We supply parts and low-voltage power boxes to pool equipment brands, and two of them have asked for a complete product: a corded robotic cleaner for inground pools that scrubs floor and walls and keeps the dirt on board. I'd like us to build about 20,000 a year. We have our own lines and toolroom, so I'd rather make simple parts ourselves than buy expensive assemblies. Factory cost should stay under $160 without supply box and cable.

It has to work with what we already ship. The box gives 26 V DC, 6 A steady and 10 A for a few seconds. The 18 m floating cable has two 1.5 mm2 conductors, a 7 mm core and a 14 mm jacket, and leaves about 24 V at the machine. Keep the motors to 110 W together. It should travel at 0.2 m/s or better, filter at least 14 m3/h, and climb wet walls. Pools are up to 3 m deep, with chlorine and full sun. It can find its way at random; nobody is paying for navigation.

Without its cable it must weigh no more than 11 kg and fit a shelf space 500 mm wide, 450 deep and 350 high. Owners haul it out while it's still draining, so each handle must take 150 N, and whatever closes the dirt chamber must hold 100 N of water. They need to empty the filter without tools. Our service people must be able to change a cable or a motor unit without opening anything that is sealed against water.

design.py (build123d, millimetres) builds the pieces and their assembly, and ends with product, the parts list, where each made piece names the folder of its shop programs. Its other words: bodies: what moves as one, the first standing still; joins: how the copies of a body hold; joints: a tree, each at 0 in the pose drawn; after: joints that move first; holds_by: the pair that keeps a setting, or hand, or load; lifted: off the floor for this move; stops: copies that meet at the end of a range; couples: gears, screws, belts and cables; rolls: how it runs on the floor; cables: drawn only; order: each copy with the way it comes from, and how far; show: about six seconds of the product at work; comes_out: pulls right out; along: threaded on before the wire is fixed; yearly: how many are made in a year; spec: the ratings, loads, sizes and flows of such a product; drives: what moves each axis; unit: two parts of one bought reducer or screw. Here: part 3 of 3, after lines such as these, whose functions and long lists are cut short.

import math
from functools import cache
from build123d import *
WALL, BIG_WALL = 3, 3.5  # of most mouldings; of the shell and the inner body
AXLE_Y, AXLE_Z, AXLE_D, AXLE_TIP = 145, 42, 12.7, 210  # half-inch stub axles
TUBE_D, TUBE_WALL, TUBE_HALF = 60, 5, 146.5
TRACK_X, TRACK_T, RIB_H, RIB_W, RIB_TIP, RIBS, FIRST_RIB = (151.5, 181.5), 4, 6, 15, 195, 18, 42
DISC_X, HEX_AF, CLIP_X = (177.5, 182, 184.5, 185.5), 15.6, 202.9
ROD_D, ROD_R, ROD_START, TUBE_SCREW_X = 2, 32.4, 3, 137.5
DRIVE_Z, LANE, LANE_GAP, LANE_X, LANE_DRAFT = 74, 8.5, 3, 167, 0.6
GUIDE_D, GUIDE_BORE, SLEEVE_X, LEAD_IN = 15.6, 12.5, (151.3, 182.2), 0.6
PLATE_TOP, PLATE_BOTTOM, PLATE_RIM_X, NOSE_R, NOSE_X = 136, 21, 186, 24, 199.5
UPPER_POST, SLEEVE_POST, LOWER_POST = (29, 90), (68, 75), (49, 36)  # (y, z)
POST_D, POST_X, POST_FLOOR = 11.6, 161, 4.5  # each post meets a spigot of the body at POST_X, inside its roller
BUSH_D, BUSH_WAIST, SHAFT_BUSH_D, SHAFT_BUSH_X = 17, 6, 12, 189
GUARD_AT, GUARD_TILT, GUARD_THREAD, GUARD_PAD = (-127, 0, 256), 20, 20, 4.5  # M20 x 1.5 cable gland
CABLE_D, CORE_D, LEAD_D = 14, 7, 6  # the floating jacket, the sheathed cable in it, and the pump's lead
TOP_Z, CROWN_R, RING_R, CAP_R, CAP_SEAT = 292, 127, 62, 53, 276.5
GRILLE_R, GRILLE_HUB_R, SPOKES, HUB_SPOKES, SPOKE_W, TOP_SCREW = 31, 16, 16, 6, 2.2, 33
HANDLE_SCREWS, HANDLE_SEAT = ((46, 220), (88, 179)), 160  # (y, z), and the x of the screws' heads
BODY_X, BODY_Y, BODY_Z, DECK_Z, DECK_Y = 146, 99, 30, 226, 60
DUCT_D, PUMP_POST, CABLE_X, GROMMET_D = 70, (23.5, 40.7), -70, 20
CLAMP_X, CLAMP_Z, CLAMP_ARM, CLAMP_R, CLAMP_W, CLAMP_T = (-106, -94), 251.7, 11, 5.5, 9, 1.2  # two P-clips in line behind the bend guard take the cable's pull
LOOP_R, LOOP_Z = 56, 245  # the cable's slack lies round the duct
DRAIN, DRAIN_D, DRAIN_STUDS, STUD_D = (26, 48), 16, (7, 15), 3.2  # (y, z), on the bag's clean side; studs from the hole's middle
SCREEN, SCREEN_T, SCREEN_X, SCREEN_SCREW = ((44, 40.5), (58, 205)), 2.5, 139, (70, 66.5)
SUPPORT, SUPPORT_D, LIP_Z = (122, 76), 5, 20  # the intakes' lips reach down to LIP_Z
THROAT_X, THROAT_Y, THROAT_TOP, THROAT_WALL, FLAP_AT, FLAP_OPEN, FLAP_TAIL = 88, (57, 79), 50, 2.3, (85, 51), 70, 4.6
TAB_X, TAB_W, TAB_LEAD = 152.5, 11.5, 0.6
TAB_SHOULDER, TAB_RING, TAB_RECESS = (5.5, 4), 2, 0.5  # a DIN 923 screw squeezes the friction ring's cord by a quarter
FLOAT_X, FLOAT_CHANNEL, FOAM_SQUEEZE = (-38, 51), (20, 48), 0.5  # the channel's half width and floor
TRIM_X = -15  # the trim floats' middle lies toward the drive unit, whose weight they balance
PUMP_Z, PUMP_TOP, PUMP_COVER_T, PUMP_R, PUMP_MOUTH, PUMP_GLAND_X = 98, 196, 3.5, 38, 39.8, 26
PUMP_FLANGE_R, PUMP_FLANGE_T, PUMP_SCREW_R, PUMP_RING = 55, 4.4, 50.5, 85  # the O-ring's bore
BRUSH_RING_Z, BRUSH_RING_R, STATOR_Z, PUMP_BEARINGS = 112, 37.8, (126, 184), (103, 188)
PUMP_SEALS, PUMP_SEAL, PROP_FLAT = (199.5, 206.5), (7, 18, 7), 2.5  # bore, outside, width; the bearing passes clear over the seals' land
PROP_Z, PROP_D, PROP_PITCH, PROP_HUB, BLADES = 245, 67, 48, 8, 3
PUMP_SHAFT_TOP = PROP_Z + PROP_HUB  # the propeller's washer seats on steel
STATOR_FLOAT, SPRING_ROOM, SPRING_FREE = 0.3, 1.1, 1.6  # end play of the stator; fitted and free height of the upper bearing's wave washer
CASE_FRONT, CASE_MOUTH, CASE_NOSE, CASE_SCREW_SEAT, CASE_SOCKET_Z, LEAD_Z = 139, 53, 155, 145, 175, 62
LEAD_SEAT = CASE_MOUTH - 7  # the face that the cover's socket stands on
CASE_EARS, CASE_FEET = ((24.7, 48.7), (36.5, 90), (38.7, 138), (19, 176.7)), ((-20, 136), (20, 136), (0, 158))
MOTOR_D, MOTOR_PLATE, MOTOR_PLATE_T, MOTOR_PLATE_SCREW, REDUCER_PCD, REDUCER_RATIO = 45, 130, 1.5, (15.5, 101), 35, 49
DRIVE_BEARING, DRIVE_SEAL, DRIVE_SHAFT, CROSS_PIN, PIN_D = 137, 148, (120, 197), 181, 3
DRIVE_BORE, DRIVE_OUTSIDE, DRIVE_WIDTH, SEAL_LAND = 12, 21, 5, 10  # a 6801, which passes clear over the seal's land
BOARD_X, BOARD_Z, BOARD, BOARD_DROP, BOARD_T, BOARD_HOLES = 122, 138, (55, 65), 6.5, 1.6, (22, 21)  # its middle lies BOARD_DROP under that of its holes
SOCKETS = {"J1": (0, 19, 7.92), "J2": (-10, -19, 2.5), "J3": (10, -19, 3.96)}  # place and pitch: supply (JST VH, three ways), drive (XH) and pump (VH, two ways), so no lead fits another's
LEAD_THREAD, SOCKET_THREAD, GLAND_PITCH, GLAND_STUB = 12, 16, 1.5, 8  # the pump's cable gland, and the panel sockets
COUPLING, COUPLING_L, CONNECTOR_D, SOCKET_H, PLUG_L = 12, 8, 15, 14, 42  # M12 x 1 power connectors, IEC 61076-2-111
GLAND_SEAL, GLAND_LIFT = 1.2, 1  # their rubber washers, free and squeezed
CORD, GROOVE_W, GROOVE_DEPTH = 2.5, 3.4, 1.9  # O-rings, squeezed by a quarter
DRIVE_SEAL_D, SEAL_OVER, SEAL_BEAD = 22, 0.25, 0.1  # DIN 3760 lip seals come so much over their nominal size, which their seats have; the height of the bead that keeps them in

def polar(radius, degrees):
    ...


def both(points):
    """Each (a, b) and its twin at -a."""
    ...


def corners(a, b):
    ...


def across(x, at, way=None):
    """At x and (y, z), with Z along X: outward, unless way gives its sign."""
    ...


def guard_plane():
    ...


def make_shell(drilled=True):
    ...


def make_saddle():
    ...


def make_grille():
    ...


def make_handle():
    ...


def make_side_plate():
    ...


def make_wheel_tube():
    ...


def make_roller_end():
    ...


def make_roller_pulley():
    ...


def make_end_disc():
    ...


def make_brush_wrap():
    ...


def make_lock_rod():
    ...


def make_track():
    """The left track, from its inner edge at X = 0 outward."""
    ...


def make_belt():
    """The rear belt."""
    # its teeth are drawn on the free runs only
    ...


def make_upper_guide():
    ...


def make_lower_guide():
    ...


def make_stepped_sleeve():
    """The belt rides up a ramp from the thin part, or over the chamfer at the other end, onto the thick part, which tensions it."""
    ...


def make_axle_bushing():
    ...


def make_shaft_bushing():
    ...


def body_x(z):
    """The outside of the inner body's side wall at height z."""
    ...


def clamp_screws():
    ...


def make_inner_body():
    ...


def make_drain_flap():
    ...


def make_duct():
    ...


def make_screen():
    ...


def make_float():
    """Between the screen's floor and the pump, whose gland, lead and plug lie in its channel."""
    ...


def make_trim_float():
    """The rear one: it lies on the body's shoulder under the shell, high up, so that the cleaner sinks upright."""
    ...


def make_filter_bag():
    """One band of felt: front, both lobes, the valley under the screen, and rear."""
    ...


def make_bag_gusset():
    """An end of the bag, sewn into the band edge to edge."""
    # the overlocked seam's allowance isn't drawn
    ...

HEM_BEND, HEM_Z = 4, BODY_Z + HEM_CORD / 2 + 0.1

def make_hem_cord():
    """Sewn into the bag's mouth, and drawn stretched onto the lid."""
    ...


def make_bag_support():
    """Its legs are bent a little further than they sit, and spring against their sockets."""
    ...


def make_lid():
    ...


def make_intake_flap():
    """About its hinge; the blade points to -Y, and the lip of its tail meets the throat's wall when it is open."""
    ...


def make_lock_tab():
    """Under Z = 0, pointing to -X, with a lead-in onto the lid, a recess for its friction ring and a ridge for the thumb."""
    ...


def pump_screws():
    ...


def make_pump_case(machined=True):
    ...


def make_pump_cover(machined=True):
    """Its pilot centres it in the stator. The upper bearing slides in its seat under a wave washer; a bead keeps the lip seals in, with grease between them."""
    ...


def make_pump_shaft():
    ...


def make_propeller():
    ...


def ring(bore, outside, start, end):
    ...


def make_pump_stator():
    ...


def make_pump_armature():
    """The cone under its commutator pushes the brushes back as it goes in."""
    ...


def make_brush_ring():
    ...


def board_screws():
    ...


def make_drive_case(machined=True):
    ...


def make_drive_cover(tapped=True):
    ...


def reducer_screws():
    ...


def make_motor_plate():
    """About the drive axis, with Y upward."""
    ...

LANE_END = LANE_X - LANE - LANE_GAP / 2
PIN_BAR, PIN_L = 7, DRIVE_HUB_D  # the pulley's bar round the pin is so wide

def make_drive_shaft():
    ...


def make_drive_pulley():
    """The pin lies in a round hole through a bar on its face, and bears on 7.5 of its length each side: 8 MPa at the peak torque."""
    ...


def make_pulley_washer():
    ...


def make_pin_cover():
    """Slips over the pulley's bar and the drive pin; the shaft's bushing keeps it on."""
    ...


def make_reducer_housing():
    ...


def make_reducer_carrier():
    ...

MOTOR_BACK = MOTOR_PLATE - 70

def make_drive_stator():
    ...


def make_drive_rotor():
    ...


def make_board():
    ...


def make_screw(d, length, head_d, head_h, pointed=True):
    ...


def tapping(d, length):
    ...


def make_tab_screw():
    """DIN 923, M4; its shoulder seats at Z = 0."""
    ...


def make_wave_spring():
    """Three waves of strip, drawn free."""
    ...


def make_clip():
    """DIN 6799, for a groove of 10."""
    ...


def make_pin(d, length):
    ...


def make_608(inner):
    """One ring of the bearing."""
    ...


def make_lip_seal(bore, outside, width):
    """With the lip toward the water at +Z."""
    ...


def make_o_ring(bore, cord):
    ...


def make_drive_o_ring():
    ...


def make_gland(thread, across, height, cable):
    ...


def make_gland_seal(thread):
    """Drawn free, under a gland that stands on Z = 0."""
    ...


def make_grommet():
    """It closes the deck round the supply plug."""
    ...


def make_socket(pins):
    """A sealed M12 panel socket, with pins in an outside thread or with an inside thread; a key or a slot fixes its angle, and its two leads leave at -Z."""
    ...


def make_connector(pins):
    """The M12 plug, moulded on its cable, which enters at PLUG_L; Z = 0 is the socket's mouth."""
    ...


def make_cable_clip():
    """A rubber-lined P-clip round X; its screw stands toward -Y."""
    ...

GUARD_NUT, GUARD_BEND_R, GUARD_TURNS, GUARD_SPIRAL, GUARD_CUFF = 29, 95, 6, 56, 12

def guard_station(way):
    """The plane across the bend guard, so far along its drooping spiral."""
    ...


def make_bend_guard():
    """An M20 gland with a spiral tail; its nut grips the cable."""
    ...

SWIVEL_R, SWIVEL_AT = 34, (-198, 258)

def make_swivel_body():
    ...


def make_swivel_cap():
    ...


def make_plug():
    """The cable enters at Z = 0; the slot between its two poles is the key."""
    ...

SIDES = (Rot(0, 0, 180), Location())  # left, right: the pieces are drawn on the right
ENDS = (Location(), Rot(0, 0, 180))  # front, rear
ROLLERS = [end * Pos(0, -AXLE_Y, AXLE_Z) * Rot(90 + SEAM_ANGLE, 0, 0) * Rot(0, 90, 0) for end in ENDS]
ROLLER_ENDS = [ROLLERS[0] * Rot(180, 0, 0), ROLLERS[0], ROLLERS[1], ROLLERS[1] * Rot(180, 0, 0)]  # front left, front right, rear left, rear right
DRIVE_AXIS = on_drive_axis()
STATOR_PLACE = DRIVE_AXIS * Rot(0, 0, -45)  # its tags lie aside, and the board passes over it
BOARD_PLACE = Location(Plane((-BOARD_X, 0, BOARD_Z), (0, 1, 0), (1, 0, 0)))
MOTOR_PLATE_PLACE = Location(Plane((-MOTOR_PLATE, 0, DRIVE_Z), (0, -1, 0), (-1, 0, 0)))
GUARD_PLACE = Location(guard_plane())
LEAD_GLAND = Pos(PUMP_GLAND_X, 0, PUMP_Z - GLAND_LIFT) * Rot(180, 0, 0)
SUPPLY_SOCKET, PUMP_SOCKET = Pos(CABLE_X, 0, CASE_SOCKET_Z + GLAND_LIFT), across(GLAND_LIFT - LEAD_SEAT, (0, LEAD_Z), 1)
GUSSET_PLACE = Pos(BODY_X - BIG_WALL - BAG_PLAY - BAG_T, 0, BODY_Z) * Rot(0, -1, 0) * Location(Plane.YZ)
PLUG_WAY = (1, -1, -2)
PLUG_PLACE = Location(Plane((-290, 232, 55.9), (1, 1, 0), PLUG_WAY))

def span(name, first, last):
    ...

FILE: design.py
def coil():
    planes = [Plane(GUARD_PLACE * Location(guard_station(way))) for way in (0, GUARD_SPIRAL / 2, GUARD_SPIRAL)]
    way = [(guard_plane().offset(-GLAND_STUB).origin, guard_plane().z_dir)] + [(p.origin, p.z_dir) for p in planes]
    way += [(planes[-1].origin + planes[-1].z_dir * 16, planes[-1].z_dir), ((-284, 26, 244), (-0.65, 0.7, -0.35))]
    centre, long, short = Vector(-80, 230, 189), Vector(0.965, 0.05, 0.245), Vector(0.05, 0.9, -0.43)
    normal = long.cross(short)
    for turn, (length, width, lift, lean) in enumerate(((205, 98, 2, 0), (219, 116, 10, 0), (203, 104, 20, -2), (218, 126, 26, 4), (203, 111, 36, 0), (220, 128, 44, 6), (206, 114, 54, 8))):
        for angle in range(180, -180, -60) if turn < 6 else (180, 120, 60):
            u, v = polar(1, angle)
            high = lift * (0.9 + 0.08 * u) + lean * v - 8
            way.append((centre + long * (length * u) + short * (width * v) + normal * high, long * (length * v) - short * (width * u)))
    way += [((112, 250, 195), (0.15, -0.45, -0.9)), ((45, SWIVEL_AT[1], 62), (-0.8, 0, -0.6)), ((SWIVEL_AT[0] + 114, SWIVEL_AT[1], SWIVEL_R), (-1, 0, 0))]
    return way


def service_loop():
    """The cable without its floating jacket: from the bend guard through both clips, round the duct and down into its plug."""
    tail, bend = CASE_SOCKET_Z + GLAND_LIFT + SOCKET_H + PLUG_L, 3 * CORE_D
    way = [(guard_plane().offset(-GLAND_STUB).origin, -guard_plane().z_dir), ((CLAMP_X[0] - CLAMP_W / 2, 0, CLAMP_Z), IN), ((CLAMP_X[1] + CLAMP_W / 2, 0, CLAMP_Z), IN), ((CABLE_X - 3, 7, CLAMP_Z), (1, 1, 0))]
    way += [((*polar(LOOP_R, angle), LOOP_Z + (4 if abs(angle) > 90 else 0)), (*polar(1, angle - 90), 0)) for angle in range(135, -136, -45)]
    return way + [((CABLE_X + 0.6 * bend, -0.8 * bend, tail + bend), (-0.6, 0.8, 0)), ((CABLE_X, 0, tail), DOWN), ((CABLE_X, 0, tail - 2), DOWN)]


def pump_lead():
    """From its plug through the float's channel, round a loop of slack and up into the pump's gland."""
    tail, tip, bend = GLAND_LIFT - LEAD_SEAT + SOCKET_H + PLUG_L, PUMP_Z - GLAND_LIFT - 22, 3 * LEAD_D + 1
    level, middle = tip - bend, FLOAT_X[1] + 13
    way = [((tail - 2, 0, LEAD_Z), IN), ((tail, 0, LEAD_Z), IN), ((middle - 26, -8, level + 2), (1, -0.55, -0.1))]
    way += [((middle + x, y, level), (-y, x, 0)) for x, y in (polar(bend, angle) for angle in (-90, 0, 90))]
    return way + [((PUMP_GLAND_X + 0.8 * bend, 0.6 * bend, level), (-0.8, -0.6, 0)), ((PUMP_GLAND_X, 0, tip), UP), ((PUMP_GLAND_X, 0, PUMP_Z + GLAND_STUB), UP)]


def cable(d, finish, *way):
    return {"d": d, "finish": finish, "through": [["frame", [round(v, 2) for v in at], [round(v, 3) for v in Vector(heading).normalized()]] for at, heading in way]}


def socket(name, pole):
    """The top of one pole of a plug on the board."""
    y, z, pitch = SOCKETS[name]
    return -BOARD_X + 12, y + pole * pitch / 2, BOARD_Z + z


OUT, IN, UP, DOWN, REAR, FRONT = (-1, 0, 0), (1, 0, 0), (0, 0, 1), (0, 0, -1), (0, 1, 0), (0, -1, 0)
POLES = ((-1, "red rubber"), (1, "black rubber"))

if __name__ == "__main__":
    assembly = Compound(children=[
        Location() * make_inner_body(),  # Inner body-1
        Location() * make_shell(),  # Shell-1
        Location() * make_saddle(),  # Saddle-1
        Location() * make_grille(),  # Outlet grille-1
        Location() * make_duct(),  # Outlet duct-1
        *[side * make_handle() for side in SIDES],  # Handle
        *[side * make_side_plate() for side in SIDES],  # Side plate
        *[side * Pos(-TRACK_X[0], 0, 0) * make_track() for side in ENDS],  # Track
        *[place * make_wheel_tube() for place in ROLLERS],  # Wheel tube
        *[place * make_roller_end() for place in ROLLER_ENDS],  # Roller end
        *[place * Pos(0, 0, LANE_X) * make_roller_pulley() for place in ROLLER_ENDS],  # Roller pulley
        *[place * make_end_disc() for place in ROLLER_ENDS],  # End disc
        *[place * make_brush_wrap() for place in ROLLER_ENDS],  # Brush wrap
        *[place * Pos(ROD_R, 0, ROD_START + 0.2) * make_lock_rod() for place in ROLLER_ENDS],  # Lock rod
        *[place * across(-TUBE_D / 2, (0, TUBE_SCREW_X)) * tapping(2.9, 13) for place in ROLLER_ENDS],  # Tube screw
        *[across(side * NOSE_X, at) * make_axle_bushing() for at in both([(AXLE_Y, AXLE_Z)]) for side in (-1, 1)],  # Axle bushing
        *[place * Pos(0, 0, CLIP_X - 0.8) * ring(13.1, 19.05, 0, 0.8) for place in ROLLER_ENDS],  # Thrust washer
        *[place * Pos(0, 0, CLIP_X + 0.02) * make_clip() for place in ROLLER_ENDS],  # Axle clip
        *[across(side * LANE_X, at) * make_upper_guide() for side in (-1, 1) for at in both([UPPER_POST])],  # Upper guide roller
        *[across(side * LANE_X, at) * make_lower_guide() for side in (-1, 1) for at in both([LOWER_POST])],  # Lower guide roller
        *[across(-sum(SLEEVE_X) / 2, at, -at[0]) * make_stepped_sleeve() for at in both([SLEEVE_POST])],  # Stepped sleeve
        Pos(-LANE_X + (LANE + LANE_GAP) / 2, 0, 0) * Rot(0, 0, 180) * make_belt(),  # Toothed belt-1
        Pos(-LANE_X - (LANE + LANE_GAP) / 2, 0, 0) * make_belt(),  # Toothed belt-2
        *[across(side * (POST_X + POST_FLOOR), at) * tapping(3.5, 13) for side in (-1, 1) for at in both([SLEEVE_POST, LOWER_POST])],  # Plate screw
        *[across(side * HANDLE_SEAT, at) * tapping(4.2, 19) for side in (-1, 1) for at in both(HANDLE_SCREWS)],  # Handle screw
        *[Pos(*at, CAP_SEAT + WALL) * tapping(4.2, 19) for at in corners(TOP_SCREW, TOP_SCREW)],  # Grille screw
        *[side * Pos(body_x(DRAIN[1]), y, DRAIN[1]) * Rot(0, -1, 0) * Location(Plane.YZ) * make_drain_flap() for side in SIDES for y, _ in both([DRAIN])],  # Drain flap
        # pump
        Location() * make_pump_case(),  # Pump case-1
        Location() * make_pump_cover(),  # Pump cover-1
        Location() * make_pump_shaft(),  # Pump shaft-1
        Location() * make_pump_stator(),  # Pump stator-1
        Location() * make_pump_armature(),  # Pump armature-1
        Location() * make_brush_ring(),  # Brush ring-1
        *[Pos(0, 0, z) * make_608(True) for z in PUMP_BEARINGS],  # Pump bearing inner
        *[Pos(0, 0, z) * make_608(False) for z in PUMP_BEARINGS],  # Pump bearing outer
        *[Pos(0, 0, z) * make_lip_seal(*PUMP_SEAL) for z in PUMP_SEALS],  # Pump seal
        Pos(0, 0, PUMP_BEARINGS[1] + 7 - (SPRING_FREE - SPRING_ROOM) / 2) * make_wave_spring(),  # Wave washer-1
        Pos(0, 0, PUMP_TOP - GROOVE_DEPTH / 2) * make_o_ring(PUMP_RING, CORD),  # Pump O-ring-1
        *[Pos(*at, PUMP_TOP + PUMP_COVER_T) * tapping(3.5, 13) for at in pump_screws()],  # Pump cover screw
        *[Pos(*at, DECK_Z + WALL) * tapping(4.2, 19) for at in corners(*PUMP_POST)],  # Pump screw
        Pos(0, 0, PROP_Z) * make_propeller(),  # Propeller-1
        Pos(0, 0, PROP_Z + PROP_HUB) * ring(3.2, 12, 0, 1),  # Propeller washer-1
        Pos(0, 0, PROP_Z + PROP_HUB + 1) * make_screw(3, 8, 5.6, 2.4, False),  # Propeller screw-1
        LEAD_GLAND * make_gland(LEAD_THREAD, 15, 22, LEAD_D),  # Lead gland-1
        LEAD_GLAND * make_gland_seal(LEAD_THREAD),  # Lead gland seal-1
        PUMP_SOCKET * Pos(0, 0, SOCKET_H) * make_connector(True),  # Pump plug-1
        # drive unit
        Location() * make_drive_case(),  # Drive case-1
        Location() * make_drive_cover(),  # Drive cover-1
        Pos(-CASE_MOUTH - GROOVE_DEPTH / 2, 0, 0) * make_drive_o_ring(),  # Drive O-ring-1
        *[across(-CASE_MOUTH + WALL, at, 1) * tapping(3.5, 13) for at in both(CASE_EARS)],  # Drive cover screw
        *[across(-CASE_SCREW_SEAT, at) * tapping(4.2, 16) for at in CASE_FEET],  # Drive screw
        SUPPLY_SOCKET * make_socket(True),  # Supply socket-1
        PUMP_SOCKET * make_socket(False),  # Pump socket-1
        *[place * make_gland_seal(SOCKET_THREAD) for place in (SUPPLY_SOCKET, PUMP_SOCKET)],  # Socket seal
        MOTOR_PLATE_PLACE * make_motor_plate(),  # Motor plate-1
        *[MOTOR_PLATE_PLACE * Pos(*at, MOTOR_PLATE_T) * make_screw(3, 6, 5.6, 2.4, False) for at in reducer_screws()],  # Reducer screw
        *[across(-MOTOR_PLATE, at, 1) * tapping(2.9, 8) for at in both([MOTOR_PLATE_SCREW])],  # Motor plate screw
        STATOR_PLACE * make_drive_stator(),  # Drive stator-1
        DRIVE_AXIS * make_drive_rotor(),  # Drive rotor-1
        DRIVE_AXIS * make_reducer_housing(),  # Reducer housing-1
        DRIVE_AXIS * make_reducer_carrier(),  # Reducer carrier-1
        DRIVE_AXIS * make_drive_shaft(),  # Drive shaft-1

        DRIVE_AXIS * Pos(0, 0, DRIVE_BEARING) * ring(DRIVE_BORE, 14.9, 0, DRIVE_WIDTH),  # Drive bearing inner-1
        DRIVE_AXIS * Pos(0, 0, DRIVE_BEARING) * ring(15.3, DRIVE_OUTSIDE, 0, DRIVE_WIDTH),  # Drive bearing outer-1
        DRIVE_AXIS * Pos(0, 0, DRIVE_SEAL) * make_lip_seal(SEAL_LAND, DRIVE_SEAL_D, 6),  # Drive seal-1
        DRIVE_AXIS * Pos(0, 0, LANE_END - 1.5) * make_pulley_washer(),  # Pulley washer-1
        DRIVE_AXIS * Pos(0, 0, LANE_X) * make_drive_pulley(),  # Drive pulley-1
        DRIVE_AXIS * across(-PIN_L / 2, (0, CROSS_PIN), 1) * make_pin(PIN_D, PIN_L),  # Drive pin-1
        DRIVE_AXIS * Pos(0, 0, 2 * LANE_X - LANE_END) * make_pin_cover(),  # Pin cover-1
        across(-SHAFT_BUSH_X, (0, DRIVE_Z), 1) * make_shaft_bushing(),  # Shaft bushing-1
        BOARD_PLACE * make_board(),  # Control board-1
        *[across(BOARD_T - BOARD_X, at, 1) * tapping(2.9, 9.5) for at in board_screws()],  # Board screw
        # filter
        Location() * make_screen(),  # Filter screen-1
        *[Pos(*at, SCREEN[1][1] - WALL) * Rot(180, 0, 0) * tapping(3.5, 13) for at in corners(*SCREEN_SCREW)],  # Screen screw
        Location() * make_float(),  # Motor float-1
        *[Pos(TRIM_X, 0, 0) * side * make_trim_float() for side in SIDES],  # Trim float
        Location() * make_lid(),  # Bottom lid-1
        Location() * make_filter_bag(),  # Filter bag-1
        *[side * GUSSET_PLACE * make_bag_gusset() for side in SIDES],  # Bag gusset
        Pos(0, 0, HEM_Z) * make_hem_cord(),  # Hem cord-1
        *[Pos(0, side * SUPPORT[1], 0) * make_bag_support() for side in (-1, 1)],  # Bag support
        *[side * Pos(0, *FLAP_AT) * make_intake_flap() for side in SIDES],  # Intake flap
        *[side * across(way * (THROAT_X - 3.5), FLAP_AT) * make_pin(3, 12) for side in SIDES for way in (-1, 1)],  # Flap pin
        *[side * Pos(TAB_X, 0, BODY_Z - WALL) * make_lock_tab() for side in SIDES],  # Lock tab
        *[side * Pos(TAB_X, 0, BODY_Z - WALL) * Rot(180, 0, 0) * ring(4, 5, -8, 0) for side in SIDES],  # Threaded insert
        *[side * Pos(TAB_X, 0, BODY_Z - WALL - (WALL - TAB_RECESS + TAB_SHOULDER[1]) / 2) * make_o_ring(TAB_SHOULDER[0], TAB_RING) for side in SIDES],  # Friction ring
        *[side * Pos(TAB_X, 0, BODY_Z - WALL) * Rot(180, 0, 0) * make_tab_screw() for side in SIDES],  # Tab screw
        # cable
        GUARD_PLACE * make_bend_guard(),  # Bend guard-1
        Pos(CABLE_X, 0, DECK_Z) * make_grommet(),  # Grommet-1
        SUPPLY_SOCKET * Pos(0, 0, SOCKET_H) * make_connector(False),  # Supply plug-1
        *[Pos(x, 0, CLAMP_Z) * make_cable_clip() for x in CLAMP_X],  # Cable clip
        *[Pos(*at, CLAMP_Z - CLAMP_R + CLAMP_T) * tapping(4.2, 16) for at in clamp_screws()],  # Clip screw
        across(SWIVEL_AT[0], (SWIVEL_AT[1], SWIVEL_R), 1) * make_swivel_body(),  # Swivel body-1
        across(SWIVEL_AT[0], (SWIVEL_AT[1], SWIVEL_R), 1) * make_swivel_cap(),  # Swivel cap-1
        PLUG_PLACE * make_plug(),  # Plug-1
    ])

BEIGE, TEAL, BLUE, CREAM, WHITE, BLACK = (f"{colour} plastic" for colour in ("#c9ae78", "#6aa3ab", "#3f7f9e", "#ead7ad", "#f0ece0", "#26282b"))
GEAR_MOTOR = "DC gear motor 24 V 20 W, 3060 rpm, with 45 mm planetary reducer 49:1"
PUMP_MOTOR = "frameless permanent-magnet DC motor 24 V 90 W, 2800 rpm, ferrite Y30"
SWIVEL = "floating cable swivel with slip ring, 2 poles, 30 V 10 A"
ACETAL, GLASS_FILLED = "acetal (POM)", "PP-GF30"


def made(folder, material, finish, **more):
    return {"folder": folder, "material": material, "finish": finish, **more}


def bought(name, material, finish, **more):
    return {"bought": name, "material": material, "finish": finish, **more}


def stainless(name, **more):
    return bought(name, "stainless steel 316", "stainless steel", **more)


def thread(male, d, pitch, start, end):
    return {"male": male, "d": d, "pitch": pitch, "from": list(start), "to": list(end)}


GLAND_THREADS = {
    "Pump case": [thread(False, LEAD_THREAD, GLAND_PITCH, (PUMP_GLAND_X, 0, PUMP_Z), (PUMP_GLAND_X, 0, PUMP_Z + GLAND_STUB))],
    "Drive case": [thread(False, SOCKET_THREAD, GLAND_PITCH, (CABLE_X, 0, CASE_SOCKET_Z), (CABLE_X, 0, CASE_SOCKET_Z - 7))],
    "Drive cover": [thread(False, SOCKET_THREAD, GLAND_PITCH, (-LEAD_SEAT, 0, LEAD_Z), (-CASE_MOUTH, 0, LEAD_Z))]}


def connector(kind, pins, grams):
    """One half of an M12 connector; the half with the pins has the outside thread."""
    mouth = SOCKET_H if kind == "panel socket" else 0
    panel = [thread(True, SOCKET_THREAD, GLAND_PITCH, (0, 0, 0), (0, 0, -GLAND_STUB))] if mouth else []
    return bought(f"M12 power {kind}, {'male' if pins else 'female'}, T-coded, 63 V 12 A, IP68, with its leads", "PA6", BLACK, grams=grams,
                  threads=[thread(pins, COUPLING, 1, (0, 0, mouth), (0, 0, mouth - COUPLING_L)), *panel])


def put(copies, way=None, travel=0, **more):
    return {"put": [copies] if isinstance(copies, str) else copies, **({"from": list(way), "travel": travel} if way else {}), **more}


def roller_copies(k):
    return [f"Wheel tube-{k}", *(c for name in ("Roller end", "Roller pulley", "End disc", "Brush wrap", "Lock rod", "Tube screw", "Thrust washer", "Axle clip") for c in span(name, 2 * k - 1, 2 * k))]


def roller_steps(k):
    steps, screw_way = [put(f"Wheel tube-{k}")], (ROLLERS[k - 1] * Pos(-1, 0, 0)).position - ROLLERS[k - 1].position
    for n, way in ((2 * k - 1, OUT), (2 * k, IN)):
        steps += [put(f"Brush wrap-{n}", way, 150), put(f"Lock rod-{n}", way, 150), put(f"Roller end-{n}", way, 25), put(f"Tube screw-{n}", screw_way, 20),
                  put(f"Roller pulley-{n}", way, 60), put(f"End disc-{n}", way, 40)]
    return {"group": f"roller {k}", "steps": steps}


def axle_steps(k, outward):
    """Bushing, washer and clip on both axles of side k."""
    ends = {n: ROLLER_ENDS[n - 1] for n in (k, k + 2)}
    return [put([f"Axle bushing-{n}" for n in ends], outward, 25), put([f"Thrust washer-{n}" for n in ends], outward, 15),
            *[put(f"Axle clip-{n}", (place * Pos(-1, 0, 0)).position - place.position, 20) for n, place in ends.items()]]


def hinge(name, body, at, axis, on="frame", **more):
    return {"name": name, "type": "hinge", "on": on, "moves": body, "at": list(at), "axis": list(axis), **more}


GUIDES = [(f"{level} guide {k + 1}", f"{level.capitalize()} guide roller-{k + 1}", (side * LANE_X, y, z), f"Track-{k // 2 + 1}", k // 2 + 1)
          for level, post in (("upper", UPPER_POST), ("lower", LOWER_POST)) for k, (side, (y, z)) in enumerate((s, at) for s in (-1, 1) for at in both([post]))]
SLEEVES = [(f"sleeve {k}", f"Stepped sleeve-{k}", (-LANE_X, *at), f"Toothed belt-{k}") for k, at in enumerate(both([SLEEVE_POST]), 1)]

product = {
    "name": "Robotic inground pool cleaner",
    "yearly": 20000,
    "pieces": {
        "Shell": made("shell", "ASA", BEIGE, threads=[thread(False, GUARD_THREAD, GLAND_PITCH, GUARD_AT, guard_plane().offset(-GUARD_PAD).origin)]),
        "Saddle": made("saddle", "ASA", TEAL),
        "Outlet grille": made("outlet_grille", "ASA", TEAL),
        "Handle": made("handle", "PP-GF30", TEAL),
        "Side plate": made("side_plate", "PP-GF30", "#8fbcbc plastic"),
        "Inner body": made("inner_body", "ABS", CREAM),
        "Outlet duct": made("outlet_duct", "ABS", BLUE),
        "Track": made("track", "rubber EPDM", "#4a8796 rubber"),
        "Wheel tube": made("wheel_tube", "PVC", "grey plastic"),
        "Roller end": made("roller_end", ACETAL, CREAM),
        "Roller pulley": made("roller_pulley", ACETAL, WHITE),
        "End disc": made("end_disc", ACETAL, CREAM),
        "Brush wrap": made("brush_wrap", "rubber EPDM", "#3f7f9e rubber"),
        "Lock rod": made("lock_rod", "stainless steel 316", "stainless steel"),
        "Axle bushing": made("axle_bushing", "PA6", CREAM),
        "Shaft bushing": made("shaft_bushing", "PA6", WHITE),
        "Upper guide roller": made("upper_guide_roller", ACETAL, WHITE),
        "Lower guide roller": made("lower_guide_roller", ACETAL, WHITE),
        "Stepped sleeve": made("stepped_sleeve", ACETAL, WHITE),
        "Drain flap": made("drain_flap", "silicone", "#dfe6e2 rubber"),
        "Pump case": made("pump_case", GLASS_FILLED, WHITE, threads=GLAND_THREADS["Pump case"]),
        "Pump cover": made("pump_cover", GLASS_FILLED, WHITE),
        "Pump shaft": made("pump_shaft", "stainless steel 316", "stainless steel", threads=[thread(False, 3, 0.5, (0, 0, PUMP_SHAFT_TOP), (0, 0, PUMP_SHAFT_TOP - 8))]),
        "Propeller": made("propeller", GLASS_FILLED, BLACK),
        "Drive case": made("drive_case", GLASS_FILLED, WHITE, threads=GLAND_THREADS["Drive case"]),
        "Drive cover": made("drive_cover", GLASS_FILLED, WHITE, threads=GLAND_THREADS["Drive cover"]),
        "Motor plate": made("motor_plate", "stainless steel 304", "stainless steel"),
        "Drive shaft": made("drive_shaft", "stainless steel 316", "stainless steel"),
        "Drive pulley": made("drive_pulley", ACETAL, WHITE),
        "Pulley washer": made("pulley_washer", ACETAL, WHITE),
        "Pin cover": made("pin_cover", ACETAL, WHITE),
        "Control board": made("control_board", "FR4", "green plastic"),
        "Filter screen": made("filter_screen", "PP", WHITE),
        "Motor float": made("motor_float", "foam", "#e8e8e4 plastic"),
        "Trim float": made("trim_float", "foam", "#e8e8e4 plastic"),
        "Bottom lid": made("bottom_lid", "ABS", CREAM),
        "Filter bag": made("filter_bag", "felt", "white felt"),
        "Bag gusset": made("bag_gusset", "felt", "white felt"),
        "Bag support": made("bag_support", "stainless steel 316", "stainless steel"),
        "Intake flap": made("intake_flap", "PVC", BLUE),  # heavier than water, so that it falls shut
        "Lock tab": made("lock_tab", ACETAL, BLUE),
        "Pump stator": bought(PUMP_MOTOR, "mild steel S235", "zinc steel", grams=720),
        "Pump armature": bought(PUMP_MOTOR, "electrical steel M400-50A", "copper", grams=880),
        "Brush ring": bought(PUMP_MOTOR, "bakelite", BLACK, grams=45),
        "Drive stator": bought(GEAR_MOTOR, "mild steel S235", "zinc steel", grams=235),
        "Drive rotor": bought(GEAR_MOTOR, "electrical steel M400-50A", "copper", grams=120),
        "Reducer housing": bought(GEAR_MOTOR, "sintered steel", "blackened steel", grams=220, threads=[thread(False, 3, 0.5, (*at, MOTOR_PLATE), (*at, MOTOR_PLATE - 6)) for at in reducer_screws()]),
        "Reducer carrier": bought(GEAR_MOTOR, "sintered steel", "steel", grams=115),
        "Pump bearing inner": {"bought": "BEARING 608"}, "Pump bearing outer": {"bought": "BEARING 608"},
        "Drive bearing inner": {"bought": "BEARING 6801"}, "Drive bearing outer": {"bought": "BEARING 6801"},
        "Pump seal": bought("radial shaft seal 7x18x7, ribbed rubber case, stainless garter spring, packed with silicone grease", "rubber NBR", "black rubber", grams=2),
        "Drive seal": bought("radial shaft seal 10x22x6, ribbed rubber case, stainless garter spring, packed with silicone grease", "rubber NBR", "black rubber", grams=3),
        "Pump O-ring": bought("ORING 85x2.5", "rubber NBR", "black rubber"),
        "Drive O-ring": bought("O-ring 108 x 2.5, laid in its groove", "rubber NBR", "black rubber", grams=2),
        "Toothed belt": bought("toothed belt T5-410, 8 wide, corded polyurethane", "TPU", "#d98a2b rubber", grams=7),
        "Lead gland": bought("GLAND M12", "PA6", "grey plastic"),
        "Supply socket": connector("panel socket", True, 12), "Supply plug": connector("cable plug", False, 12),
        "Pump socket": connector("panel socket", False, 12), "Pump plug": connector("cable plug", True, 12),
        "Cable clip": stainless("rubber-lined P-clip DIN 3016, for 7, band 9 wide", grams=3),
        "Hem cord": bought("elastic cord 3, closed to a ring of 800", "rubber NR", "white rubber", grams=6),
        "Lead gland seal": bought("sealing washer 12 x 16 x 1.2", "rubber NBR", "black rubber", grams=0.1),
        "Socket seal": bought("sealing washer 16 x 20 x 1.2", "rubber NBR", "black rubber", grams=0.2),
        "Bend guard": bought("cable gland M20 x 1.5 for 10 to 14, with spiral bend guard", "PA6", "#e6d6c4 plastic", grams=22, threads=[thread(True, GUARD_THREAD, GLAND_PITCH, (0, 0, 0), (0, 0, -GLAND_STUB))]),
        "Grommet": bought("cable grommet 15 x 20 for a 3.5 mm wall", "rubber EPDM", "black rubber", grams=1.5),
        "Swivel body": bought(SWIVEL, "PP", "#e3c98e plastic", grams=95),
        "Swivel cap": bought(SWIVEL, "PP", "#33567f plastic", grams=70),
        "Plug": bought("keyed power plug for the 24 V DC supply, 2 poles, 10 A", "PVC", "#3d86a0 plastic", grams=40),
        "Thrust washer": bought("acetal thrust washer 13.1 x 19.05 x 0.8", ACETAL, CREAM, grams=0.2),
        "Axle clip": stainless("DIN6799 10"),
        "Drive pin": stainless("ISO2338 3x24"),
        "Flap pin": stainless("grooved pin ISO 8745 3x12", grams=0.7),
        "Propeller washer": stainless("large washer 3.2 x 12 x 1", grams=0.8),
        "Propeller screw": stainless("ISO7045 M3x8 with locking patch"),
        "Reducer screw": stainless("ISO7045 M3x6 with locking patch"),
        "Tab screw": stainless("shoulder screw DIN 923 M4, shoulder 5.5 x 4, with locking patch", grams=2.3, threads=[thread(True, 4, 0.7, (0, 0, 0), (0, 0, -6))]),
        "Friction ring": bought("ORING 5.5x2", "rubber EPDM", "black rubber"),
        "Wave washer": bought("wave spring washer 15.8 x 21.8 x 0.2, 10 N at 1.1 high", "stainless spring steel 301", "stainless steel", grams=0.3, flexible=True),
        "Threaded insert": {"bought": "INSERT M4x8"},
        **{name: stainless("TAPPING 4.2x19") for name in ("Handle screw", "Grille screw", "Pump screw")},
        **{name: stainless("TAPPING 3.5x13") for name in ("Plate screw", "Pump cover screw", "Drive cover screw", "Screen screw")},
        "Tube screw": stainless("TAPPING 2.9x13"),
        "Board screw": stainless("TAPPING 2.9x9.5"),
        **{name: stainless("TAPPING 4.2x16") for name in ("Drive screw", "Clip screw")},
        "Motor plate screw": stainless("TAPPING 2.9x8"),
    },
    "bodies": {
        "frame": ["Inner body-1"],
        "drive shaft": ["Drive shaft-1", "Reducer carrier-1", "Drive bearing inner-1", "Pulley washer-1", "Drive pulley-1", "Drive pin-1", "Pin cover-1"],
        "drive rotor": ["Drive rotor-1"],
        "front roller": roller_copies(1),
        "rear roller": roller_copies(2),
        "pump rotor": ["Pump shaft-1", "Pump armature-1", *span("Pump bearing inner", 1, 2), "Propeller-1", "Propeller washer-1", "Propeller screw-1"],
        **{name: [copy] for name, copy, *_ in GUIDES + SLEEVES},
        "lid": ["Bottom lid-1", "Filter bag-1", *span("Bag gusset", 1, 2), "Hem cord-1", *span("Bag support", 1, 2), *span("Flap pin", 1, 4)],
        "front flap": ["Intake flap-1"], "rear flap": ["Intake flap-2"],
        "left tab": ["Lock tab-1"], "right tab": ["Lock tab-2"],
    },
    "joins": [
        *[[f"End disc-{k}", f"Roller end-{k}", "press"] for k in range(1, 5)],
        *[[f"Axle clip-{k}", f"Roller end-{k}", "snap"] for k in range(1, 5)],
        *[[f"Drain flap-{k}", "Inner body-1", "snap"] for k in range(1, 5)],
        *[[f"Flap pin-{k}", "Bottom lid-1", "press"] for k in range(1, 5)],
        *[[f"Threaded insert-{k}", "Inner body-1", "press"] for k in (1, 2)],  # their knurls are melted in
        *[[f"{name}-{k}", other, "press"] for k in (1, 2) for name, other in (("Bag support", "Bottom lid-1"), ("Trim float", "Inner body-1"), ("Pump seal", "Pump cover-1"))],
        ["Pump bearing outer-1", "Pump case-1", "press"], ["Pump stator-1", "Pump case-1", "press"], ["Pump bearing inner-2", "Pump shaft-1", "press"], ["Pump armature-1", "Pump shaft-1", "press"],
        ["Drive bearing inner-1", "Drive shaft-1", "press"], ["Drive bearing outer-1", "Drive case-1", "press"], ["Drive seal-1", "Drive case-1", "press"],
        ["Drive pin-1", "Drive shaft-1", "press"], ["Grommet-1", "Inner body-1", "snap"],
        *[[name, "Filter bag-1", "sew"] for name in (*span("Bag gusset", 1, 2), "Hem cord-1")], ["Hem cord-1", "Bottom lid-1", "snap"],
    ],
    "joints": [
        hinge("drive", "drive shaft", (-LANE_X, 0, DRIVE_Z), IN),
        hinge("drive rotor", "drive rotor", (-MOTOR_BACK - 20, 0, DRIVE_Z), IN),
        hinge("front roller", "front roller", (0, -AXLE_Y, AXLE_Z), IN),
        hinge("rear roller", "rear roller", (0, AXLE_Y, AXLE_Z), IN),
        hinge("propeller", "pump rotor", (0, 0, PROP_Z), UP),
        *[hinge(name, name, at, IN) for name, _, at, *_ in GUIDES + SLEEVES],
        hinge("left tab", "left tab", (-TAB_X, 0, BODY_Z - WALL), UP, holds_by=["Friction ring-1", "Lock tab-1"]),
        hinge("right tab", "right tab", (TAB_X, 0, BODY_Z - WALL), UP, holds_by=["Friction ring-2", "Lock tab-2"]),
        {"name": "lid", "type": "slide", "on": "frame", "moves": "lid", "at": [0, 0, BODY_Z], "axis": list(DOWN), "range": [0, 150], "comes_out": True, "lifted": True,
         "after": {"left tab": 90, "right tab": 90}, "holds_by": ["Lock tab-1", "Bottom lid-1"]},  # both tabs hold it
        hinge("front flap", "front flap", (0, -FLAP_AT[0], FLAP_AT[1]), IN, "lid", range=[0, FLAP_OPEN], holds_by="load"),
        hinge("rear flap", "rear flap", (0, *FLAP_AT), OUT, "lid", range=[0, FLAP_OPEN], holds_by="load"),
    ],
    "stops": [{"joint": joint, "at": at, "between": [flap, "Bottom lid-1"]} for joint, flap in (("front flap", "Intake flap-1"), ("rear flap", "Intake flap-2")) for at in (0, FLAP_OPEN)],
    "couples": [
        {"follows": "drive rotor", "drive": "drive", "ratio": REDUCER_RATIO, "between": ["Drive rotor-1", "Reducer carrier-1"], "unit": True},
        {"follows": "front roller", "drive": "drive", "between": ["Roller pulley-1", "Drive pulley-1"], "belt": "Toothed belt-1"},
        {"follows": "rear roller", "drive": "drive", "between": ["Roller pulley-3", "Drive pulley-1"], "belt": "Toothed belt-2"},
        *[{"follows": name, "drive": "front roller", "between": [copy, f"End disc-{side}"], "belt": track} for name, copy, _, track, side in GUIDES],
        *[{"follows": name, "drive": "drive", "between": [copy, "Drive pulley-1"], "belt": belt, "crossed": True} for name, copy, _, belt in SLEEVES],  # on the belt's back
    ],
    "rolls": {"along": list(FRONT), "wheels": [["front roller", *span("Brush wrap", 1, 2)], ["rear roller", *span("Brush wrap", 3, 4)]], "driven_by": "front roller"},
    # 62 rpm at the pulley turn the brushes at 52 rpm, which is 0.23 m/s; the propeller moves 16 m3/h against 8 kPa.
    # The bridge's current limit sets the drive's peak: 176 N in one belt if one roller jams, and its ten teeth in mesh bear 200 N.
    "drives": [{"joint": "drive", "by": ["Drive stator-1", "Drive rotor-1"], "rated": 1.7, "peak": 2.8, "speed": 375},
               {"joint": "propeller", "by": ["Pump stator-1", "Pump armature-1"], "rated": 0.22, "peak": 0.5, "speed": 16800}],
    # Supply: 26 V DC, 6 A steady and 10 A for the seconds of a start, from the transformer in the supply box, a cabinet of its own
    #   with the mains fuse and the switch that stops both motors. The floating cable (2 x 1.5 mm2) drops 1.9 V, which leaves 24 V.
    #   It runs from plug and swivel through bend guard and clips to the supply plug; the socket's two leads reach J1 and the slow 7 A fuse.
    # Logic: 5 V, 20 mA, from the board's regulator, for the processor, the shunt's amplifier and the two tilt switches, which are on the board.
    # Drive motor: 24 V, 0.8 A, limited to 1.4 A, from the reversing bridge through J2 and two wires in the case; a shunt tells a stall.
    # Pump motor: 24 V, 3.75 A, limited to 8.5 A by its shunt, amplifier and the processor, from the transistor switch through J3, the pump socket,
    #   the pump's plug and sealed lead, and two wires to the brush ring. Both peaks together are 9.9 A.
    # There are no brakes, encoders or fans.
    "cables": [
        cable(CABLE_D, "#a9c2bd rubber", *coil()),
        cable(10, "#a9c2bd rubber", ((SWIVEL_AT[0] - 6, SWIVEL_AT[1], SWIVEL_R), OUT), ((-335, 280, 34), (-1, 0.3, 0)), ((-388, 302, 78), (0, 0, 1)),
              ((-343, 279, 122), (1, -0.6, -0.1)), (PLUG_PLACE.position, PLUG_WAY), ((PLUG_PLACE * Pos(0, 0, 24)).position, PLUG_WAY)),
        cable(CORE_D, "black rubber", *service_loop()),
        cable(LEAD_D, "black rubber", *pump_lead()),
        *[cable(2, colour, ((CABLE_X, 1.5 * pole, CASE_SOCKET_Z + GLAND_LIFT + 1 - GLAND_STUB), DOWN), ((CABLE_X - 12, 2 * pole, BOARD_Z + SOCKETS["J1"][1] - 1), OUT), (socket("J1", pole), OUT)) for pole, colour in POLES],
        *[cable(1.6, colour, (socket("J2", pole), IN), ((-85, 3 * pole - 15, 114), IN), ((STATOR_PLACE * Pos(MOTOR_D / 2 + 4, 5 * pole, MOTOR_BACK + 2.4)).position, DOWN)) for pole, colour in POLES],
        *[cable(2, colour, (socket("J3", pole), IN), ((-85, 16 + 2 * pole, 117), IN), ((-57.6, 16 + 2 * pole, 95), DOWN), ((-57.6, 8 + 2 * pole, LEAD_Z + 14), (0, -0.6, -0.8)), ((GLAND_LIFT + 1 - LEAD_SEAT - GLAND_STUB, 1.5 * pole, LEAD_Z), (1, -0.1, -0.3))) for pole, colour in POLES],
        *[cable(2, colour, ((PUMP_GLAND_X, 1.5 * pole, PUMP_Z + GLAND_STUB), (0, pole, 0.6)), ((24, 12 * pole, PUMP_Z + 10), (-0.2, pole, 0)), ((18, 21.5 * pole, BRUSH_RING_Z - 3), (-0.5, pole, 0))) for pole, colour in POLES],
    ],
    "order": [
        put("Inner body-1"),
        put(span("Threaded insert", 1, 2), DOWN, 15),
        put(span("Drain flap", 1, 2), OUT, 10), put(span("Drain flap", 3, 4), IN, 10),
        put("Grommet-1", UP, 10),
        {"group": "gear motor", "steps": [put(["Reducer housing-1", "Reducer carrier-1", "Drive stator-1", "Drive rotor-1"]), put("Motor plate-1", OUT, 15), put(span("Reducer screw", 1, 4), OUT, 15)]},
        {"group": "drive cover", "steps": [put("Drive cover-1"), put("Socket seal-2", IN, 10), put("Pump socket-1", IN, 15)]},
        {"group": "drive unit", "steps": [
            put("Drive case-1"), put(["Drive bearing inner-1", "Drive bearing outer-1"], IN, 100), put("Drive shaft-1", IN, 150), put("Drive seal-1", OUT, 55),
            put("@gear motor", IN, 95), put(span("Motor plate screw", 1, 2), IN, 95), put("Control board-1", IN, 80), put(span("Board screw", 1, 4), IN, 85),
            put("Socket seal-1", UP, 25), put("Supply socket-1", UP, 15), put("Drive O-ring-1", IN, 10), put("@drive cover", IN, 15), put(span("Drive cover screw", 1, 8), IN, 20)]},
        put("@drive unit", path=[[60, 0, 0], [0, 0, -190]]),
        put(span("Drive screw", 1, 3), OUT, 20),
        put("Pulley washer-1", OUT, 45), put("Drive pulley-1", OUT, 45), put("Drive pin-1", DOWN, 30), put("Pin cover-1", OUT, 25),
        # the bend guard is threaded on before the supply plug is moulded, and the plug has passed the shell; both slide along the cable until they are fitted
        put("Supply plug-1", UP, 55), put(span("Cable clip", 1, 2), UP, 15), put(span("Clip screw", 1, 2), UP, 25),
        {"group": "pump rotor", "steps": [put("Pump shaft-1"), put("Pump armature-1", UP, 145), put(["Pump bearing inner-2", "Pump bearing outer-2"], UP, 70)]},
        {"group": "pump", "steps": [
            put("Pump case-1"), put(["Pump bearing inner-1", "Pump bearing outer-1"], UP, 100), put("Lead gland seal-1", DOWN, 10), put("Lead gland-1", DOWN, 15),
            put("Brush ring-1", UP, 95), put("Pump stator-1", UP, 75), put("@pump rotor", UP, 100),
            put("Wave washer-1", UP, 65), put("Pump O-ring-1", UP, 65), put("Pump cover-1", UP, 75), put(span("Pump cover screw", 1, 6), UP, 20), put("Pump seal-1", UP, 60), put("Pump seal-2", UP, 55)]},
        put("@pump", path=[[30, 0, 0], [0, 0, -230]]),
        put("Outlet duct-1", UP, 40), put(span("Pump screw", 1, 4), UP, 70), put("Pump plug-1", IN, 12),
        put("Propeller-1", UP, 45), put("Propeller washer-1", UP, 30), put("Propeller screw-1", UP, 35),
        {"group": "screen", "steps": [put("Filter screen-1"), put("Motor float-1", UP, 170)]},
        put("@screen", DOWN, 185), put(span("Screen screw", 1, 4), DOWN, 185),
        {"group": "bag", "steps": [put("Filter bag-1"), put("Bag gusset-1", OUT, 10), put("Bag gusset-2", IN, 10), put("Hem cord-1", DOWN, 10)]},
        {"group": "lid", "steps": [
            put("Bottom lid-1"), put(span("Intake flap", 1, 2), UP, 25), put(["Flap pin-2", "Flap pin-3"], OUT, 15), put(["Flap pin-1", "Flap pin-4"], IN, 15),
            put(span("Bag support", 1, 2), UP, 25), put("@bag", UP, 145)]},
        put("@lid", DOWN, 150),
        put(span("Lock tab", 1, 2), DOWN, 15), put(span("Friction ring", 1, 2), DOWN, 15), put(span("Tab screw", 1, 2), DOWN, 20),
        roller_steps(1), roller_steps(2),
        # each side lies uppermost in turn, and its guide rollers and sleeves stand on the body's spigots until the side plate comes
        put(span("Upper guide roller", 3, 4) + span("Lower guide roller", 3, 4), IN, 15),
        {"group": "running gear", "steps": [put("Side plate-2"), put("@roller 1", OUT, 40), put("@roller 2", OUT, 40), *axle_steps(2, IN)]},
        put("@running gear", path=[[30, 0, 0], [0, 0, -160]]), put(span("Plate screw", 5, 8), IN, 80),
        put(span("Stepped sleeve", 1, 2), OUT, 15), put("Toothed belt-1", in_place="wound"),
        put(span("Upper guide roller", 1, 2) + span("Lower guide roller", 1, 2), OUT, 25), put("Toothed belt-2", in_place="wound"),
        {"group": "left plate", "steps": [put("Side plate-1"), put("Shaft bushing-1", IN, 15)]},
        # the belts are slack until the bushings draw the axles' round noses into place
        put("@left plate", OUT, 70), put(span("Plate screw", 1, 4), OUT, 80), *axle_steps(1, OUT), put("Track-1", in_place="wound"), put("Track-2", in_place="wound"),
        put(span("Trim float", 1, 2), UP, 80), put("Shell-1", UP, 200), put("Bend guard-1", guard_plane().z_dir, 20),
        put("Handle-1", OUT, 20), put(span("Handle screw", 1, 4), OUT, 50), put("Handle-2", IN, 20), put(span("Handle screw", 5, 8), IN, 50),
        put("Saddle-1", UP, 65), put("Outlet grille-1", UP, 15), put(span("Grille screw", 1, 4), UP, 30),
        put(["Swivel body-1", "Swivel cap-1"], REAR, 80), put("Plug-1", OUT, 60),
    ],
    "show": [
        {"move": {"propeller": 1080, "front flap": FLAP_OPEN, "rear flap": FLAP_OPEN}, "seconds": 1},
        {"move": {"propeller": 3960, "drive": 720}, "seconds": 2, "steady": True},
        {"move": {"propeller": 6840, "drive": 0}, "seconds": 2, "steady": True},
        {"move": {"propeller": 7560, "front flap": 0, "rear flap": 0}, "seconds": 1},
    ],
    "spec": {
        "grams": 9700, "volts": 24, "watts": 110,
        "loads": [{"on": "Handle-1", "newtons": 390, "way": list(UP), "at": [-194, 0, 165]}, {"joint": "drive", "newton_metres": 1.7},
                  {"on": "Handle-1", "newtons": 390, "way": list(OUT), "at": [-202, 0, 178]},  # the full machine, hung from one handle and jerked
                  {"on": "Bottom lid-1", "newtons": 100, "way": list(DOWN), "at": [0, 0, BODY_Z]}],  # the water in it, as it is lifted out
        "flows": [{"of": "water", "bar": 0.1, "in": [0, -sum(THROAT_Y) / 2, BODY_Z + 5], "out": [24, 0, CAP_SEAT], "open": {"front flap": FLAP_OPEN, "rear flap": FLAP_OPEN}}],
    },
}
